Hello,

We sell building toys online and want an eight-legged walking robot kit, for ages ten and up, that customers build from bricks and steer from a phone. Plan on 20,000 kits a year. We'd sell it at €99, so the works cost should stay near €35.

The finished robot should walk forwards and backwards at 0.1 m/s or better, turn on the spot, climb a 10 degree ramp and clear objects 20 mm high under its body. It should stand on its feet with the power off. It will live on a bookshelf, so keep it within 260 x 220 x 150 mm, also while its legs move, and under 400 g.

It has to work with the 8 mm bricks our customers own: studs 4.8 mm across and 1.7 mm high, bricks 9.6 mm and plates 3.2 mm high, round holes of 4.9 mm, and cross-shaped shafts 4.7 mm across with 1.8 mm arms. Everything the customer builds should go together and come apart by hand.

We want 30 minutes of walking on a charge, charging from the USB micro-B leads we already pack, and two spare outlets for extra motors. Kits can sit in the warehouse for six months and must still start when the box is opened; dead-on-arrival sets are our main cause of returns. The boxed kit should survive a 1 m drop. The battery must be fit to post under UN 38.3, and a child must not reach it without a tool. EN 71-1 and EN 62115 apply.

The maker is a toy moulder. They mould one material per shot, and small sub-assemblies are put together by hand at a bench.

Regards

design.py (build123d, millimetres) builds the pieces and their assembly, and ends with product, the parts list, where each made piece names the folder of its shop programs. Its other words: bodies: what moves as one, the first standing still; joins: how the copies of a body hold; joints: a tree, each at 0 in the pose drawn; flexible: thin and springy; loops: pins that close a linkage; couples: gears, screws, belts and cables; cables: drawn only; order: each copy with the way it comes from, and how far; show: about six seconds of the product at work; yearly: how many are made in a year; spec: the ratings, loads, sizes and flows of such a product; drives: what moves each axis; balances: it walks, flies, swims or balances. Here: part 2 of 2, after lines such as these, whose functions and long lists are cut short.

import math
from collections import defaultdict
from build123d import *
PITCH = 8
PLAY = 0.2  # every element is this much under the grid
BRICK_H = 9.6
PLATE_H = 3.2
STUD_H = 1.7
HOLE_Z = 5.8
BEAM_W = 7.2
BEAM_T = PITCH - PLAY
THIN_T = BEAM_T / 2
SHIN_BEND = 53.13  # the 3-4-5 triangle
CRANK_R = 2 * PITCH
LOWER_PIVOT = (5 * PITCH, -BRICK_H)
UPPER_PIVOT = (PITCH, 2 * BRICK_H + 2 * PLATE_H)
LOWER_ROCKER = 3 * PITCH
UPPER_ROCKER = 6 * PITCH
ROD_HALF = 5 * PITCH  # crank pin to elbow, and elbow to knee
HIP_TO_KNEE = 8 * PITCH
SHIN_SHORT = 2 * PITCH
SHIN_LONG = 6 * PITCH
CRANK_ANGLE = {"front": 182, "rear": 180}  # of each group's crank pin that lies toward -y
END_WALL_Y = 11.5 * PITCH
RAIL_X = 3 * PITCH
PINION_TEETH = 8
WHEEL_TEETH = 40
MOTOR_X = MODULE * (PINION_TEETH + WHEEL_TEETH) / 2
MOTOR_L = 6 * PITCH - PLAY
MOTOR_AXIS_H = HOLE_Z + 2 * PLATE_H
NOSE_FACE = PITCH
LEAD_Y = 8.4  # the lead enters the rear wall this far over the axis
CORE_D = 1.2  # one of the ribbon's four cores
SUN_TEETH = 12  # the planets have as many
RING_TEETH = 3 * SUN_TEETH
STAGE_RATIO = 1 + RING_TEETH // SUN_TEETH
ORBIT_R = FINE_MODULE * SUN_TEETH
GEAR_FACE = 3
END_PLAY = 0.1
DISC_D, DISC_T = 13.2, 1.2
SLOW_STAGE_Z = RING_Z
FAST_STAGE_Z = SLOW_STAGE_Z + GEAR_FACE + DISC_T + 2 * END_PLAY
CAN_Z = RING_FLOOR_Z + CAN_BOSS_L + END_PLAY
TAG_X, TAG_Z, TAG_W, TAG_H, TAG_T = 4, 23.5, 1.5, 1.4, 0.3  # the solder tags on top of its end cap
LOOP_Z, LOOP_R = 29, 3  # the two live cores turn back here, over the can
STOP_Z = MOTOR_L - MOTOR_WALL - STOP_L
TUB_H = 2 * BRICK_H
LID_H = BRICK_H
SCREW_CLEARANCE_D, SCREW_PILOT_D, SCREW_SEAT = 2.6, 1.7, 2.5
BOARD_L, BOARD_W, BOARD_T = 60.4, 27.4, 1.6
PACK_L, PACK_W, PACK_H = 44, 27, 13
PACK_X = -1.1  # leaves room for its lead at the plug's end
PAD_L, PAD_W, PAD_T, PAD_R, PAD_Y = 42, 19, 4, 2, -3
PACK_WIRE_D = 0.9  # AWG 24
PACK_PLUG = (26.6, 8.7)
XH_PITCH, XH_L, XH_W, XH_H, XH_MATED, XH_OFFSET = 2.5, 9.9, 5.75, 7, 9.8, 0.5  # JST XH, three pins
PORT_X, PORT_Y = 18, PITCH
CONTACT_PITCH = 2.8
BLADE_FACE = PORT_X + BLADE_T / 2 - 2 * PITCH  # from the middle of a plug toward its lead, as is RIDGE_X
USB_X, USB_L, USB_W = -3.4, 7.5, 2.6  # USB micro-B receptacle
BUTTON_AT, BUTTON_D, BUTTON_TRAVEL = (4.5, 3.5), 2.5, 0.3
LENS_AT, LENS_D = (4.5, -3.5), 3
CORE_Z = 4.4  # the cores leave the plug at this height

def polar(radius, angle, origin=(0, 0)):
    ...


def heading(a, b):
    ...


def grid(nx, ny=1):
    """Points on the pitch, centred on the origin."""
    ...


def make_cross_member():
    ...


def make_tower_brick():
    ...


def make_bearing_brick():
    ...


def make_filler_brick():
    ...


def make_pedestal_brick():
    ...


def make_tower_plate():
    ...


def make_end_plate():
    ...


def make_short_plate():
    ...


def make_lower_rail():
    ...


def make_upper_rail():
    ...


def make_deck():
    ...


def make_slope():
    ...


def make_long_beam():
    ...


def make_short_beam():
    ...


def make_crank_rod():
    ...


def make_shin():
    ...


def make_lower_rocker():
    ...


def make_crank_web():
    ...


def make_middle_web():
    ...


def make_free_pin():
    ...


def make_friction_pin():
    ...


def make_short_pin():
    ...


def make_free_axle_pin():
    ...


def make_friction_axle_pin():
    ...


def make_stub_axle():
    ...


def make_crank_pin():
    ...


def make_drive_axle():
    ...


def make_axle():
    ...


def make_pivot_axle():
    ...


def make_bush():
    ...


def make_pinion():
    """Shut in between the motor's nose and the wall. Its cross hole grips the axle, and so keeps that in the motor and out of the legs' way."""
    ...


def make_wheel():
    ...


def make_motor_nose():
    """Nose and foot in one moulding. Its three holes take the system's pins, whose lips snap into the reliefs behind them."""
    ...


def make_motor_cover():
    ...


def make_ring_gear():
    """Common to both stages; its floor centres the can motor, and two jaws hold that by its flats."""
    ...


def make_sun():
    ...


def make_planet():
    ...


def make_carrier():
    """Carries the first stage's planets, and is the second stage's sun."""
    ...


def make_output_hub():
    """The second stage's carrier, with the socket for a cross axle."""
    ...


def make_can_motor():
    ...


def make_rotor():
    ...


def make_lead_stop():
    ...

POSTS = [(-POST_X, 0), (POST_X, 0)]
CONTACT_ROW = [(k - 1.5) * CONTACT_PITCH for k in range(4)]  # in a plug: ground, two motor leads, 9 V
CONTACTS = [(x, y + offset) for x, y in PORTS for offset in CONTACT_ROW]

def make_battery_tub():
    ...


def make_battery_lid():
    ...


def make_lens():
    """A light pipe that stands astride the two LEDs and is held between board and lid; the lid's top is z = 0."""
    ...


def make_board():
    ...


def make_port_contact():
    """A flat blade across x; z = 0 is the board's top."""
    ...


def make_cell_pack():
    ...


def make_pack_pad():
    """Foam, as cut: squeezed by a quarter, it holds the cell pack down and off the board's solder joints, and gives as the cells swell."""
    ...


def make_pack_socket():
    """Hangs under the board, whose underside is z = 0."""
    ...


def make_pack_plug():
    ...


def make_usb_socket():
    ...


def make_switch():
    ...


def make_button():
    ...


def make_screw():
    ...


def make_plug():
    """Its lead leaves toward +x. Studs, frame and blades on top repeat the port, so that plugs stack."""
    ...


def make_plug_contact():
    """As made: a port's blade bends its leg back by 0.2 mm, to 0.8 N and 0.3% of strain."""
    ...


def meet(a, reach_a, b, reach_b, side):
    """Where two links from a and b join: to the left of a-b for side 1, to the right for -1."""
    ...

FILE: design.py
def klann(crank_angle, side):
    """The (x, z) of one leg's joints, from the crankshaft; side is -1 for a left leg and 1 for a right one."""
    crank_pin = polar(CRANK_R, crank_angle)
    lower, upper = (side * LOWER_PIVOT[0], LOWER_PIVOT[1]), (side * UPPER_PIVOT[0], UPPER_PIVOT[1])
    elbow = meet(crank_pin, ROD_HALF, lower, LOWER_ROCKER, side)
    knee = polar(ROD_HALF, heading(crank_pin, elbow), elbow)
    hip = meet(upper, UPPER_ROCKER, knee, HIP_TO_KNEE, side)
    bend = polar(PITCH + SHIN_SHORT, heading(hip, knee), knee)
    foot = polar(SHIN_LONG, heading(hip, knee) - side * SHIN_BEND, bend)
    return crank_pin, lower, upper, elbow, knee, hip, bend, foot


# The lowest foot stands on the floor. The pins' play, which lets the legs sag, is left out
CRANK_Z = BEAM_W / 2 - min(klann(angle + half_turn, side)[-1][1] for angle in CRANK_ANGLE.values() for half_turn in (0, 180) for side in (-1, 1))
WALL_Z = CRANK_Z - HOLE_Z - BRICK_H  # the underside of the cross-members
BATTERY_Z = WALL_Z + 3 * BRICK_H

# ---------------------------------------------------------------- where each copy stands, what it belongs to and when it goes in

placed, bodies = defaultdict(list), {"frame": []}
joins, joints, loops, couples, drives, cables, order, studded = [], [], [], [], [], [], [], []
ABOVE, BELOW, Y_AXIS = [0, 0, 1], [0, 0, -1], [0, 1, 0]
HANDS = (("left", -1), ("right", 1))


def fit(piece, place, body="frame"):
    placed[piece].append(place)
    copy = f"{piece}-{len(placed[piece])}"
    bodies.setdefault(body, []).append(copy)
    return copy


def put(steps, copies, way, travel=40):
    steps.append({"put": copies if isinstance(copies, list) else [copies], "from": way, "travel": travel})


def join(how, copy, *others):
    joins.extend([copy, other, how] for other in others)


def point(xz, y):
    return [xz[0], y, CRANK_Z + xz[1]]


def across(xz, y, angle=0, way=-1):
    """A place in a leg's plane: local x at that angle above +x, local z toward way * y."""
    return Location(point(xz, y), (-90 * way, 0, -way * angle))


def hinge(name, on, moves, xz, y):
    joints.append({"name": name, "type": "hinge", "on": on, "moves": moves, "at": point(xz, y), "axis": Y_AXIS})


def studs(copy, x, y, z, nx, ny, height):
    """Notes an element's footprint, and presses it on those that it covers or that cover it."""
    cells = {(x + dx, y + dy) for dx, dy in grid(nx, ny)}
    join("press", copy, *[other for other, taken, low, high in studded if cells & taken and min(abs(high - z), abs(low - z - height)) < PLAY])
    studded.append((copy, cells, z, z + height))
    return copy


def lay(piece, x, y, z, nx, ny, height, turn=0):
    return studs(fit(piece, Location((x, y, z), (0, 0, turn))), x, y, z, nx, ny, height)


def stack(steps, y, z, courses):
    """Courses of (piece, studs long, height) across the chassis, one on the other. Gives the lowest."""
    laid = []
    for piece, length, height in courses:
        laid.append(lay(piece, 0, y, z, length, 1, height))
        put(steps, laid[-1], ABOVE)
        z += height
    return laid[0]


TOWER_TOP = [("Tower plate", 4, PLATE_H), ("Tower plate", 4, PLATE_H), ("Tower brick", 4, BRICK_H)]


def rails(steps, end):
    """Pressed one at a time under the deck and the two walls of a leg group, they make it a rigid half of the chassis."""
    for side in (-1, 1):
        put(steps, lay("Upper rail", side * RAIL_X, end * 6 * PITCH, WALL_Z - PLATE_H, 2, 12, PLATE_H, 90), BELOW, 20)
    put(steps, lay("Tower plate", 0, end * END_WALL_Y, WALL_Z - PLATE_H, 4, 1, PLATE_H), BELOW, 20)
    put(steps, lay("End plate", 0, end * END_WALL_Y, WALL_Z - 2 * PLATE_H, 8, 1, PLATE_H), BELOW, 20)
    for side in (-1, 1):
        put(steps, lay("Lower rail", side * RAIL_X, end * 7 * PITCH, WALL_Z - 2 * PLATE_H, 2, 8, PLATE_H, 90), BELOW, 20)


def chassis():
    """The motors are pressed on the deck. Each leg group slides on its motor's axle and is tied on by its rails; then follow plates and pedestal, one at a time."""
    groups = (("front", -1), ("rear", 1))
    for name, end in groups:
        leg_group(name, end)
    order.append({"put": [lay("Deck", 0, 0, WALL_Z, 8, 6, PLATE_H)]})
    for name, _ in groups:
        put(order, f"@{name} motor", ABOVE)
    for name, end in groups:
        put(order, f"@{name} legs", [0, end, 0])
        rails(order, end)
    for side in (-1, 1):
        put(order, lay("Short plate", side * RAIL_X, 0, WALL_Z - 2 * PLATE_H, 2, 6, PLATE_H, 90), BELOW, 20)
    z = WALL_Z + PLATE_H
    for piece, height in [("Short plate", PLATE_H)] * 2 + [("Pedestal brick", BRICK_H)] * 2:
        put(order, lay(piece, 0, 0, z, 2, 6, height, 90), ABOVE, 110)
        z += height


def end_wall(steps, y):
    member = stack(steps, y, WALL_Z, [("Cross member", 12, BRICK_H), ("Bearing brick", 2, BRICK_H), ("Filler brick", 2, BRICK_H)])
    put(steps, [lay("Slope", side * 2 * PITCH, y, WALL_Z + BRICK_H, 2, 1, 2 * BRICK_H, 90 - side * 90) for side in (-1, 1)], ABOVE)
    stack(steps, y, WALL_Z + 3 * BRICK_H, TOWER_TOP)
    return member


def leg(name, crank, pivot_axle, crank_angle, side, wall, wall_y, inward, stepped):
    """One leg beside the wall at wall_y; inward is the sign of y toward its group's middle web. A stepped rod passes the opposed leg's on the crank pin.
    Gives its copies in layers from the wall, and the leg proper as a group that clips on from the wall's side."""
    crank_pin, lower, upper, elbow, knee, hip, bend, foot = klann(crank_angle, side)
    y = lambda pitches: wall_y + inward * pitches * PITCH
    rod, rocker, arm, limb = (f"{name} {link}" for link in ("rod", "lower rocker", "upper rocker", "leg"))
    rod_angle, rocker_angle, thigh_angle = heading(crank_pin, knee), heading(lower, elbow), heading(hip, knee)

    pivot_pin = fit("Free axle pin", across(lower, y(0.5), rocker_angle, -inward), rocker)
    levers = [fit("Lower rocker", across(lower, y(at), rocker_angle), rocker) for at in (0.75, 1.25)]
    elbow_pin = fit("Free axle pin", across(elbow, y(1.5), rocker_angle, inward), rocker)
    join("press", pivot_pin, *levers)
    join("press", elbow_pin, *levers)

    if stepped:
        beam_copy = fit("Knee rod", across(knee, y(2), rod_angle + 180), rod)
        pins = [fit("Short pin", across(polar(way * PITCH, rod_angle, elbow), y(2.5), rod_angle + 30, -inward), rod) for way in (-1, 1)]
        thin = [fit("Crank rod", across(crank_pin, y(2.75), rod_angle), rod)]
        for pin in pins:
            join("snap", pin, beam_copy, *thin)
    else:
        beam_copy, pins, thin = fit("Long rod", across(crank_pin, y(2), rod_angle), rod), [], []
    upper_rocker = fit("Upper rocker", across(upper, y(2), heading(upper, hip)), arm)

    thigh = fit("Thigh", across(hip, y(1), thigh_angle), limb)
    grey = [fit("Free pin", across(at, y(1.5), thigh_angle), limb) for at in (hip, knee)]
    blue = fit("Friction axle pin", across(polar(PITCH, thigh_angle, knee), y(1.5), thigh_angle, -inward), limb)
    black = fit("Friction pin", across(polar(2 * PITCH, thigh_angle, knee), y(1.5), thigh_angle), limb)
    shin = fit("Shin", across(bend, y(2), heading(bend, foot), side), limb)
    join("snap", thigh, *grey, blue, black)
    join("snap", shin, black)
    join("press", shin, blue)
    join("snap", grey[0], upper_rocker)
    join("snap", beam_copy, grey[1], elbow_pin)
    join("snap", pivot_pin, wall)
    steps = [{"put": [thigh]}]
    put(steps, [*grey, blue, black], [0, inward, 0], 20)
    put(steps, shin, [0, inward, 0], 20)
    order.append({"group": limb, "steps": steps})

    hinge(f"{name} lower pivot", "frame", rocker, lower, y(0))
    hinge(f"{name} elbow", rocker, rod, elbow, y(2))
    hinge(f"{name} knee", rod, limb, knee, y(2))
    hinge(f"{name} hip", limb, arm, hip, y(2))
    loops.append({"between": [crank, rod], "at": point(crank_pin, y(2.75 if stepped else 2)), "axis": Y_AXIS})
    loops.append({"between": [pivot_axle, arm], "at": point(upper, y(2)), "axis": Y_AXIS})
    return [[pivot_pin], levers[:1], levers[1:], [elbow_pin], [beam_copy, upper_rocker], pins, thin], f"@{limb}"


def leg_pair(group, pair, crank_angle, wall, wall_y, inward, stepped_side):
    """Two opposed legs on one crank pin: their copies in layers from the wall, and the two legs proper."""
    left, right = (leg(f"{group} {pair} {hand}", f"{group} crankshaft", f"{group} {hand} pivot axle", crank_angle, side, wall, wall_y, inward, side == stepped_side) for hand, side in HANDS)
    return [a + b for a, b in zip(left[0], right[0])], [left[1], right[1]]


def leg_group(name, end):
    """Four legs between two walls with their crankshaft and wheel, stacked up from the end wall, and the motor that drives them."""
    crank, steps = f"{name} crankshaft", []
    inward, outward = [0, -end, 0], [0, end, 0]
    y = lambda pitches: end * (END_WALL_Y - pitches * PITCH)
    angle = CRANK_ANGLE[name] + (180 if end > 0 else 0)  # of the outer crank pin
    centre, pivots = (0, 0), {f"{name} {hand} pivot axle": (side * UPPER_PIVOT[0], UPPER_PIVOT[1]) for hand, side in HANDS}

    outer_wall, wall_steps = end_wall(steps, y(0)), []
    inner_wall = stack(wall_steps, y(7), WALL_Z, [("Cross member", 12, BRICK_H)] * 2 + [("Tower brick", 4, BRICK_H)] + TOWER_TOP)
    order.append({"group": f"{name} inner wall", "steps": wall_steps})
    outer_layers, outer_legs = leg_pair(name, "outer", angle, outer_wall, y(0), -end, -1)
    inner_layers, inner_legs = leg_pair(name, "inner", angle + 180, inner_wall, y(7), end, 1)

    # Each web is two thin levers, both of them on both axles and against their stops
    def web(piece, at, layer, turn):
        return [fit(piece, across(at, y(layer) - way * end * THIN_T / 2, turn), crank) for way in (-1, 1)]

    def crank_axle(piece, at, layer):
        return fit(piece, across(at, y(layer) + end * BEAM_T / 2, angle, end), crank)

    stub, outer_webs = crank_axle("Stub axle", centre, 0), web("Crank web", centre, 1, angle)
    outer_pin, middle_webs = crank_axle("Crank pin", polar(CRANK_R, angle), 1), web("Middle web", polar(CRANK_R, angle), 3.5, angle + 180)
    inner_pin, inner_webs = crank_axle("Crank pin", polar(-CRANK_R, angle), 3.5), web("Crank web", centre, 6, angle + 180)
    shaft = crank_axle("Drive axle", centre, 6)
    wheel = fit("Wheel", across(centre, y(8), angle), crank)
    join("press", stub, *outer_webs)
    join("press", outer_pin, *outer_webs, *middle_webs)
    join("press", inner_pin, *inner_webs, *middle_webs)
    join("press", shaft, *inner_webs, wheel)
    hinge(f"{name} crank", "frame", crank, centre, y(7))  # endless; it runs dry in both walls at 0.02 m/s

    # The upper rockers swing between bushes on two axles, which lie free in the towers
    axles = [fit("Pivot axle", across(at, y(-0.5) - end * PLAY / 2, 0, end), body) for body, at in pivots.items()]
    bushes = [[fit("Bush", across(at, y(layer)), body) for body, at in pivots.items()] for layer in (1, 3, 4, 6)]
    for (body, at), axle_copy, *on_it in zip(pivots.items(), axles, *bushes):
        join("press", axle_copy, *on_it)
        hinge(body, "frame", body, at, y(0))

    put(steps, [*axles, stub], outward, 70)
    for layer in (bushes[0], outer_webs[0], outer_webs[1], outer_pin, *outer_layers):
        put(steps, layer, inward, 70)
    for limb in outer_legs:
        put(steps, limb, outward)
    for layer in (bushes[1], bushes[2], middle_webs[0], middle_webs[1], inner_pin, *inner_layers[::-1], *inner_legs, bushes[3], inner_webs[0], inner_webs[1], shaft, f"@{name} inner wall", wheel):
        put(steps, layer, inward, 70)
    order.append({"group": f"{name} legs", "steps": steps})
    gear_motor(name, end, wheel, angle)


def gear_motor(name, end, wheel, wheel_angle):
    """The motor of one leg group, nose toward it, with its axle and pinion. The right motor drives the front group."""
    side, rearward = -end, [0, -end, 0]
    axis, output, carrier, rotor = (side * MOTOR_X, 0), f"{name} motor output", f"{name} carrier", f"{name} rotor"
    y = lambda depth: end * (MOTOR_L / 2 - depth)
    upright = 90 - 90 * end
    at = lambda depth, angle=upright, xz=axis: across(xz, y(depth), angle, -end)

    # Each gear stands so that its teeth meet gaps
    pinion_angle = 180 / PINION_TEETH - WHEEL_TEETH / PINION_TEETH * (wheel_angle - (90 - 90 * side))
    carrier_angle = 180 / SUN_TEETH + STAGE_RATIO * pinion_angle
    sun_angle = 180 / SUN_TEETH + STAGE_RATIO * carrier_angle

    nose, cover, ring = (fit(piece, at(0)) for piece in ("Motor nose", "Motor cover", "Ring gear"))
    studs(nose, axis[0], 0, WALL_Z + PLATE_H, 2, 6, MOTOR_AXIS_H)
    can = fit("Can motor", at(CAN_Z))
    armature, sun = fit("Rotor", at(CAN_Z, sun_angle), rotor), fit("Sun", at(FAST_STAGE_Z, sun_angle), rotor)
    disc = fit("Carrier", at(FAST_STAGE_Z - END_PLAY - DISC_T, carrier_angle), carrier)
    hub = fit("Output hub", at(0, pinion_angle), output)
    axle_copy = fit("Axle", at(PITCH - PLAY / 2, pinion_angle), output)
    pinion = fit("Pinion", at(-(PITCH + PLAY) / 2, pinion_angle), output)
    stop = fit("Lead stop", at(STOP_Z, xz=(axis[0], LEAD_Y)))
    join("snap", cover, nose)
    join("press", stop, cover)
    join("press", sun, armature)
    join("press", axle_copy, hub, pinion)
    hinge(output, "frame", output, axis, y(NOSE_FACE / 2))
    hinge(carrier, "frame", carrier, axis, y(FAST_STAGE_Z - DISC_T / 2))
    hinge(rotor, "frame", rotor, axis, y(CAN_Z))
    couples.append({"follows": output, "drive": f"{name} crank", "ratio": -WHEEL_TEETH / PINION_TEETH, "between": [pinion, wheel]})

    stages = []
    for stage, holder, angle, depth, centre, centre_copy in (("slow", output, pinion_angle, SLOW_STAGE_Z, carrier, disc), ("fast", carrier, carrier_angle, FAST_STAGE_Z, rotor, sun)):
        planets = []
        for number in (1, 2, 3):
            planet, seat = f"{name} {stage} planet {number}", polar(ORBIT_R, angle + 120 * number, axis)
            planets.append(fit("Planet", at(depth, (1 - RING_TEETH / SUN_TEETH) * angle, seat), planet))
            hinge(planet, holder, planet, seat, y(depth + GEAR_FACE / 2))
            couples.append({"follows": planet, "drive": holder, "ratio": -RING_TEETH / SUN_TEETH, "between": [planets[-1], ring], "planet": True})
        couples.append({"follows": centre, "drive": holder, "ratio": STAGE_RATIO, "between": [centre_copy, planets[0]], "planet": True})
        stages.append(planets)
    # The motor gives 0.04 N m at its socket at 0.35 A, and 405 rpm unloaded. Its driver holds it to 0.56 A, which is 0.07 N m; the 5:1 stage passes 80%.
    # The robot's weight asks 0.02 N m of a crank, 0.03 up a slope of 10 degrees; a turn carries it 103 mm.
    drives.append({"joint": f"{name} crank", "by": [can, armature], "rated": 0.16, "peak": 0.28, "speed": 486})

    # The gears are stacked on the upright can motor, each into a mesh that lies open, and go into the nose as one.
    # The cores are soldered to the tags while the cover, with the grommet in it, stands 33 mm back; their slack then folds over the can.
    gear_steps, cover_steps, motor_steps = [{"put": [can, armature]}], [{"put": [cover]}], [{"put": [nose]}]
    put(cover_steps, stop, [0, end, 0], 50)
    order.append({"group": f"{name} cover", "steps": cover_steps})
    for layer in (sun, ring, stages[1], disc, stages[0], hub):
        put(gear_steps, layer, [0, end, 0], 20)
    order.append({"group": f"{name} gearbox", "steps": gear_steps})
    for layer in (f"@{name} gearbox", f"@{name} cover"):
        put(motor_steps, layer, rearward, 50)
    pinion_steps = [{"put": [axle_copy]}]  # the pinion is pushed on first, so that the cover's latches don't take that force
    put(pinion_steps, pinion, rearward, 20)
    order.append({"group": f"{name} pinion", "steps": pinion_steps})
    put(motor_steps, f"@{name} pinion", [0, end, 0], 20)
    order.append({"group": f"{name} motor", "steps": motor_steps})


def battery():
    """The battery brick lies across the pedestal, with both plugs on its left ports."""
    board_top, top = BATTERY_Z + TUB_H + BOARD_T, BATTERY_Z + TUB_H + LID_H
    tub = lay("Battery tub", 0, 0, BATTERY_Z, 8, 4, TUB_H)
    pack = fit("Cell pack", Pos(PACK_X, 0, BATTERY_Z + PLATE_H))
    pad = fit("Pack pad", Pos(PACK_X, PAD_Y, BATTERY_Z + PLATE_H + PACK_H))
    board, lid = (fit(piece, Pos(0, 0, BATTERY_Z + TUB_H)) for piece in ("Board", "Battery lid"))
    contacts = [fit("Port contact", Pos(x, y, board_top)) for x, y in CONTACTS]
    usb = fit("USB socket", Pos(USB_X, 0, board_top))
    switch, button = fit("Switch", Pos(*BUTTON_AT, board_top)), fit("Button", Pos(*BUTTON_AT, board_top), "button")
    lens = fit("Lens", Pos(*LENS_AT, top))
    screws = [fit("Screw", Location((x, y, BATTERY_Z + TUB_H - SCREW_SEAT), (180, 0, 0))) for x, y in POSTS]
    connector = [fit(piece, Pos(*PACK_PLUG, BATTERY_Z + TUB_H)) for piece in ("Pack socket", "Pack plug")]
    join("glue", pack, tub)  # double-sided tape, which peels off for a new pack
    join("glue", pad, pack)  # self-adhesive
    join("solder", board, *contacts, usb, switch, connector[0])
    join("press", lens, lid)
    # The button keeps no setting: the switch's own spring returns it and holds it up
    joints.append({"name": "power button", "type": "slide", "on": "frame", "moves": "button", "at": [*BUTTON_AT, board_top + 1], "axis": BELOW, "range": [0, BUTTON_TRAVEL], "holds_by": [button, switch]})

    lid_steps, steps = [{"put": [lid]}], [{"put": [tub]}]
    put(lid_steps, lens, BELOW, 20)
    order.append({"group": "lid", "steps": lid_steps})
    board_steps = [{"put": [board]}]
    for layer, way in (([switch, button], ABOVE), (usb, ABOVE), (contacts, ABOVE), (connector, BELOW)):
        put(board_steps, layer, way, 20)
    order.append({"group": "controller", "steps": board_steps})
    for layer in (pack, pad, "@controller", "@lid"):  # the pack's 60 mm lead is plugged in while the board is held clear of the tub
        put(steps, layer, ABOVE)
    put(steps, screws, BELOW)
    order.append({"group": "battery brick", "steps": steps})
    put(order, "@battery brick", ABOVE, 70)

    for row, name in ((-1, "rear"), (1, "front")):
        seat = Location((-2 * PITCH, row * PORT_Y, top), (0, 0, 180))
        plug, strips = fit("Plug", seat), [fit("Plug contact", seat * Pos(0, offset)) for offset in CONTACT_ROW]
        join("press", plug, lid, *strips)
        steps = [{"put": [plug]}]
        put(steps, strips, BELOW, 20)  # each with its core soldered into the eye; the core rises into the comb
        order.append({"group": f"{name} plug", "steps": steps})
        put(order, f"@{name} plug", ABOVE)


def ribbon(way, end):
    """Four cores side by side along points of (place from the battery's underside, direction, step from core to core), into the motor at that end.
    The outer two carry the supply and end blind in the lead's stop; the inner two run on over the can and back to its tags, 38 mm of slack."""
    for k in (-1.5, -0.5, 0.5, 1.5):
        through = [["frame", list(Vector(place) + Vector(0, 0, BATTERY_Z) + Vector(step) * k), list(Vector(direction).normalized())] for place, direction, step in way]
        if abs(k) < 1:
            out = math.copysign(1, k * way[-1][2][0])
            loop = [(CORE_D / 2, LOOP_Z, (0, -end, 0)), (CORE_D / 2 + LOOP_R, LOOP_Z - LOOP_R, (out, 0, 0)), (CORE_D / 2 + 2 * LOOP_R, LOOP_Z, (0, end, 0)), (TAG_X, CAN_Z + TAG_Z, (0, end, 0))]
            through += [["frame", [end * MOTOR_X + out * x, end * (z - MOTOR_L / 2), CRANK_Z + LEAD_Y], list(direction)] for x, z, direction in loop]
        cables.append({"d": CORE_D, "finish": "black rubber", "through": through})

def leads():
    """Each ribbon loops down the battery's left end, passes under it and turns into the back of its motor."""
    plug_z, under, entry = TUB_H + LID_H + CORE_Z, -0.8, CRANK_Z + LEAD_Y - BATTERY_Z
    side_by_side = (0, CORE_D, 0)

    def from_plug(y):
        return [
            ((-2 * PITCH - BLADE_FACE, y, plug_z), (-1, 0, 0), (0, CONTACT_PITCH, 0)),
            ((-3 * PITCH, y, plug_z), (-1, 0, 0), (0, CONTACT_PITCH, 0)),
            ((-29, y, plug_z), (-1, 0, 0), (0, 2.1, 0)),
            ((-35.6, y, 27), (-0.25, 0, -1), side_by_side),
            ((-37, y, 15), (0, 0, -1), side_by_side),
            ((-36.3, y, 4.5), (0.1, 0, -1), side_by_side),
            ((-31, y, under), (1, 0, 0), side_by_side),
        ]

    def into_motor(end, step):
        x, turn_y, bend = end * MOTOR_X, end * (MOTOR_L / 2 + 2), 3 * CORE_D
        return [
            ((x, turn_y, entry + 2 * bend), (0, end, 0), step),
            ((x, turn_y + end * bend, entry + bend), (0, 0, -1), step),
            ((x, turn_y, entry), (0, -end, 0), step),
            ((x, end * (STOP_Z - MOTOR_L / 2), entry), (0, -end, 0), step),
        ]

    ribbon([*from_plug(-PORT_Y), ((-MOTOR_X, -16, under), (0, -1, 0), (CORE_D, 0, 0)), *into_motor(-1, (CORE_D, 0, 0))], -1)
    over_pedestal = [
        ((-23, 13, under), (1, 1.5, 0), (-1, 0.7, 0)),
        ((-16, 19.6, under + 0.6), (1, 0.3, 0.3), (-0.35, 1.15, 0)),
        ((-6, 20.5, STUD_H + 1), (1, 0, 0), side_by_side),
        ((6, 20.5, STUD_H + 1), (1, 0, 0), side_by_side),
        ((18, 20, STUD_H + 0.5), (1, 0, 0), side_by_side),
    ]
    ribbon([*from_plug(PORT_Y), *over_pedestal, *into_motor(1, (-CORE_D, 0, 0))], 1)

    # Plus, thermistor and minus leave the cell pack's far end, lie loose along its top and turn up into the plug
    pack_end, pack_top, bend = PACK_X + PACK_L / 2, PLATE_H + PACK_H, 3 * PACK_WIRE_D
    x, low, close = PACK_PLUG[0], PLATE_H + PACK_WIRE_D + bend, PACK_WIRE_D + END_PLAY
    way = [
        (pack_end - PACK_L + 2, pack_top, (1, 0, 0.3), close),
        (pack_end - PACK_L + 8, pack_top + PACK_WIRE_D, (1, 0, 0), close),
        (pack_end - 1, pack_top + PACK_WIRE_D, (1, 0, 0), close),
        (pack_end + 2, pack_top + PACK_WIRE_D - 3, (0, 0, -1), 1.5),
        (pack_end + PACK_WIRE_D / 2, low, (0, 0, -1), 2),
        ((pack_end + PACK_WIRE_D / 2 + x) / 2, low - bend, (1, 0, 0), XH_PITCH),
        (x, low, (0, 0, 1), XH_PITCH),
        (x, TUB_H - XH_MATED, (0, 0, 1), XH_PITCH),
    ]
    for k, colour in ((-1, "red"), (0, "white"), (1, "black")):
        through = [["frame", [at, PACK_PLUG[1] + k * apart, BATTERY_Z + z], list(Vector(direction).normalized())] for at, z, direction, apart in way]
        cables.append({"d": PACK_WIRE_D, "finish": f"{colour} rubber", "through": through})


chassis()
battery()
leads()


def copies(piece, shape):
    return [place * shape for place in placed[piece]]


if __name__ == "__main__":
    long_beam, short_beam = make_long_beam(), make_short_beam()
    assembly = Compound(children=[
        *copies("Cross member", make_cross_member()),  # Cross member
        *copies("Tower brick", make_tower_brick()),  # Tower brick
        *copies("Bearing brick", make_bearing_brick()),  # Bearing brick
        *copies("Filler brick", make_filler_brick()),  # Filler brick
        *copies("Pedestal brick", make_pedestal_brick()),  # Pedestal brick
        *copies("Slope", make_slope()),  # Slope
        *copies("Tower plate", make_tower_plate()),  # Tower plate
        *copies("End plate", make_end_plate()),  # End plate
        *copies("Short plate", make_short_plate()),  # Short plate
        *copies("Lower rail", make_lower_rail()),  # Lower rail
        *copies("Upper rail", make_upper_rail()),  # Upper rail
        *copies("Deck", make_deck()),  # Deck
        *copies("Thigh", long_beam),  # Thigh
        *copies("Long rod", long_beam),  # Long rod
        *copies("Upper rocker", short_beam),  # Upper rocker
        *copies("Knee rod", short_beam),  # Knee rod
        *copies("Crank rod", make_crank_rod()),  # Crank rod
        *copies("Shin", make_shin()),  # Shin
        *copies("Lower rocker", make_lower_rocker()),  # Lower rocker
        *copies("Crank web", make_crank_web()),  # Crank web
        *copies("Middle web", make_middle_web()),  # Middle web
        *copies("Bush", make_bush()),  # Bush
        *copies("Free pin", make_free_pin()),  # Free pin
        *copies("Friction pin", make_friction_pin()),  # Friction pin
        *copies("Short pin", make_short_pin()),  # Short pin
        *copies("Free axle pin", make_free_axle_pin()),  # Free axle pin
        *copies("Friction axle pin", make_friction_axle_pin()),  # Friction axle pin
        *copies("Stub axle", make_stub_axle()),  # Stub axle
        *copies("Crank pin", make_crank_pin()),  # Crank pin
        *copies("Drive axle", make_drive_axle()),  # Drive axle
        *copies("Axle", make_axle()),  # Axle
        *copies("Pivot axle", make_pivot_axle()),  # Pivot axle
        *copies("Wheel", make_wheel()),  # Wheel
        *copies("Pinion", make_pinion()),  # Pinion
        *copies("Motor nose", make_motor_nose()),  # Motor nose
        *copies("Motor cover", make_motor_cover()),  # Motor cover
        *copies("Ring gear", make_ring_gear()),  # Ring gear
        *copies("Output hub", make_output_hub()),  # Output hub
        *copies("Carrier", make_carrier()),  # Carrier
        *copies("Planet", make_planet()),  # Planet
        *copies("Sun", make_sun()),  # Sun
        *copies("Battery tub", make_battery_tub()),  # Battery tub
        *copies("Battery lid", make_battery_lid()),  # Battery lid
        *copies("Lens", make_lens()),  # Lens
        *copies("Board", make_board()),  # Board
        *copies("Port contact", make_port_contact()),  # Port contact
        *copies("Plug", make_plug()),  # Plug
        *copies("Plug contact", make_plug_contact()),  # Plug contact
        *copies("Pack pad", make_pack_pad()),  # Pack pad
        *copies("Can motor", make_can_motor()),  # Can motor
        *copies("Rotor", make_rotor()),  # Rotor
        *copies("Cell pack", make_cell_pack()),  # Cell pack
        *copies("Pack socket", make_pack_socket()),  # Pack socket
        *copies("Pack plug", make_pack_plug()),  # Pack plug
        *copies("Lead stop", make_lead_stop()),  # Lead stop
        *copies("USB socket", make_usb_socket()),  # USB socket
        *copies("Switch", make_switch()),  # Switch
        *copies("Button", make_button()),  # Button
        *copies("Screw", make_screw()),  # Screw
    ])

RED, LIGHT_GREY, DARK_GREY, BLACK, TAN, BLUE, WHITE = (f"{colour} plastic" for colour in ("#d0130f", "#a3a6ad", "#58595e", "#111113", "#dcbb80", "#1446c8", "#ece9e0"))
ABS, ACETAL, NYLON = "ABS", "acetal (POM)", "PA6"
CAN_MOTOR = "brushed DC motor, size FA-130, 9 V 6500 rpm, 0.85 A stalled, with its shaft ordered 4.9 mm long and flatted, and thermal protector"
XH_PAIR = "JST XH connector pair, three pins, keyed, 3 A"
TACT_SWITCH = "tact switch 4.5 x 4.5 x 9, 12 V 50 mA, with its own return spring"


def made(folder, material, finish):
    return {"folder": folder, "material": material, "finish": finish}


product = {
    "name": "Eight-legged brick walker",
    "yearly": 20000,
    "pieces": {
        "Cross member": made("cross_member", ABS, RED),
        "Tower brick": made("tower_brick", ABS, RED),
        "Bearing brick": made("bearing_brick", ABS, RED),
        "Filler brick": made("filler_brick", ABS, RED),
        "Pedestal brick": made("pedestal_brick", ABS, RED),
        "Slope": made("slope", ABS, RED),
        "Tower plate": made("tower_plate", ABS, RED),
        "End plate": made("end_plate", ABS, RED),
        "Short plate": made("short_plate", ABS, RED),
        "Lower rail": made("lower_rail", ABS, RED),
        "Upper rail": made("upper_rail", ABS, RED),
        "Deck": made("deck", ABS, RED),
        "Thigh": made("long_beam", ABS, RED),
        "Long rod": made("long_beam", ABS, RED),
        "Upper rocker": made("short_beam", ABS, RED),
        "Knee rod": made("short_beam", ABS, RED),
        "Crank rod": made("crank_rod", ABS, RED),
        "Shin": made("shin", ABS, RED),
        "Lower rocker": made("lower_rocker", ABS, RED),
        "Crank web": made("crank_web", ABS, LIGHT_GREY),
        "Middle web": made("middle_web", ABS, LIGHT_GREY),
        "Bush": made("bush", ABS, RED),
        "Free pin": made("free_pin", ACETAL, LIGHT_GREY),
        "Friction pin": made("friction_pin", ACETAL, BLACK),
        "Short pin": made("short_pin", ACETAL, TAN),
        "Free axle pin": made("free_axle_pin", ACETAL, TAN),
        "Friction axle pin": made("friction_axle_pin", ACETAL, BLUE),
        "Stub axle": made("stub_axle", ACETAL, RED),
        "Crank pin": made("crank_pin", ACETAL, LIGHT_GREY),
        "Drive axle": made("drive_axle", ACETAL, LIGHT_GREY),
        "Axle": made("axle", ACETAL, LIGHT_GREY),
        "Pivot axle": made("pivot_axle", ACETAL, DARK_GREY),
        "Wheel": made("wheel", ACETAL, LIGHT_GREY),
        "Pinion": made("pinion", NYLON, DARK_GREY),
        "Motor nose": made("motor_nose", ABS, DARK_GREY),
        "Motor cover": made("motor_cover", ABS, LIGHT_GREY),
        "Ring gear": made("ring_gear", NYLON, WHITE),
        "Output hub": made("output_hub", NYLON, "#e8731a plastic"),
        "Carrier": made("carrier", NYLON, WHITE),
        "Planet": made("planet", ACETAL, WHITE),
        "Sun": made("sun", NYLON, WHITE),
        "Battery tub": made("battery_tub", ABS, BLACK),
        "Battery lid": made("battery_lid", ABS, BLACK),
        "Lens": made("lens", "PC", "clear"),
        "Board": made("board", "FR4", "green plastic"),
        "Port contact": made("port_contact", "brass C260", "nickel"),
        "Plug": made("plug", ABS, DARK_GREY),
        "Plug contact": made("plug_contact", "phosphor bronze", "nickel") | {"flexible": True},
        "Pack pad": made("pack_pad", "foam", "black foam"),
        "Can motor": {"bought": CAN_MOTOR, "finish": "zinc steel", "material": "steel", "grams": 12},
        "Rotor": {"bought": CAN_MOTOR, "finish": "copper", "material": "steel", "grams": 5},
        "Cell pack": {"bought": "lithium-polymer battery pack 3.7 V 1600 mAh 5 C, two pouch cells with protection circuit, 10k thermistor and 60 mm lead", "finish": "aluminium", "grams": 34},
        "Pack socket": {"bought": XH_PAIR, "finish": WHITE, "grams": 0.4},
        "Pack plug": {"bought": XH_PAIR, "finish": WHITE, "grams": 0.3},
        "Lead stop": {"bought": "PVC strain-relief grommet, moulded on a four-core ribbon lead", "finish": BLACK, "grams": 0.03},
        "USB socket": {"bought": "USB micro-B socket, vertical, raised to 8 mm, 5 V 1.8 A", "finish": "nickel", "grams": 0.5},
        "Switch": {"bought": TACT_SWITCH, "finish": BLACK, "grams": 0.15},
        "Button": {"bought": TACT_SWITCH, "finish": BLACK, "grams": 0.05},
        "Screw": {"bought": "TAPPING 2.2x9.5"},
    },
    "bodies": bodies,
    "joins": joins,
    "joints": joints,
    "loops": loops,
    "couples": couples,
    "drives": drives,
    "balances": True,  # it walks, and stands on four feet without power
    # Rails: VBAT 3.7 V 3 A from the cell pack, by its keyed plug, fuse F1 and power switch Q1; behind the switch, 9 V 1.1 A from the step-up converter U8 and 3.3 V 0.1 A for the radio;
    # 9 V 0.35 A by fuse F2 to the ports' outer contacts; 5 V 0.45 A from USB to the charger U7, which the pack's thermistor stops under 0 and over 45 C.
    # Both motors at work draw 0.7 A, and 1.1 A if both are held. Suppressor D3 clamps the rail at 12.5 V when they brake; the drivers bear 18 V.
    # Rear motor: dual bridge U2, front left port, the front ribbon's inner cores. Front motor: U2, rear left port, the rear ribbon's inner cores. U3 drives the two free ports.
    # Each bridge bears 1 A, has its own dead time and short-circuit cut-off, and chops at 0.56 A. There are no brakes, encoders or outside sensors.
    # The button toggles flip-flop U4, which opens Q1 without the firmware: drives, ports and radio are then dead, and the brick draws under 20 uA. USB power or a flat pack switches it off too; a lost radio link stops the motors.
    "cables": cables,
    "order": order,
    "show": [
        {"light": True, "seconds": 0.5},
        {"move": {"front crank": 720, "rear crank": 720}, "seconds": 3.5, "steady": True},
        {"move": {"front crank": 1080, "rear crank": 360}, "seconds": 2, "steady": True},
    ],
    "spec": {"grams": 350, "size": [233, 192, 127], "volts": 3.7},
}
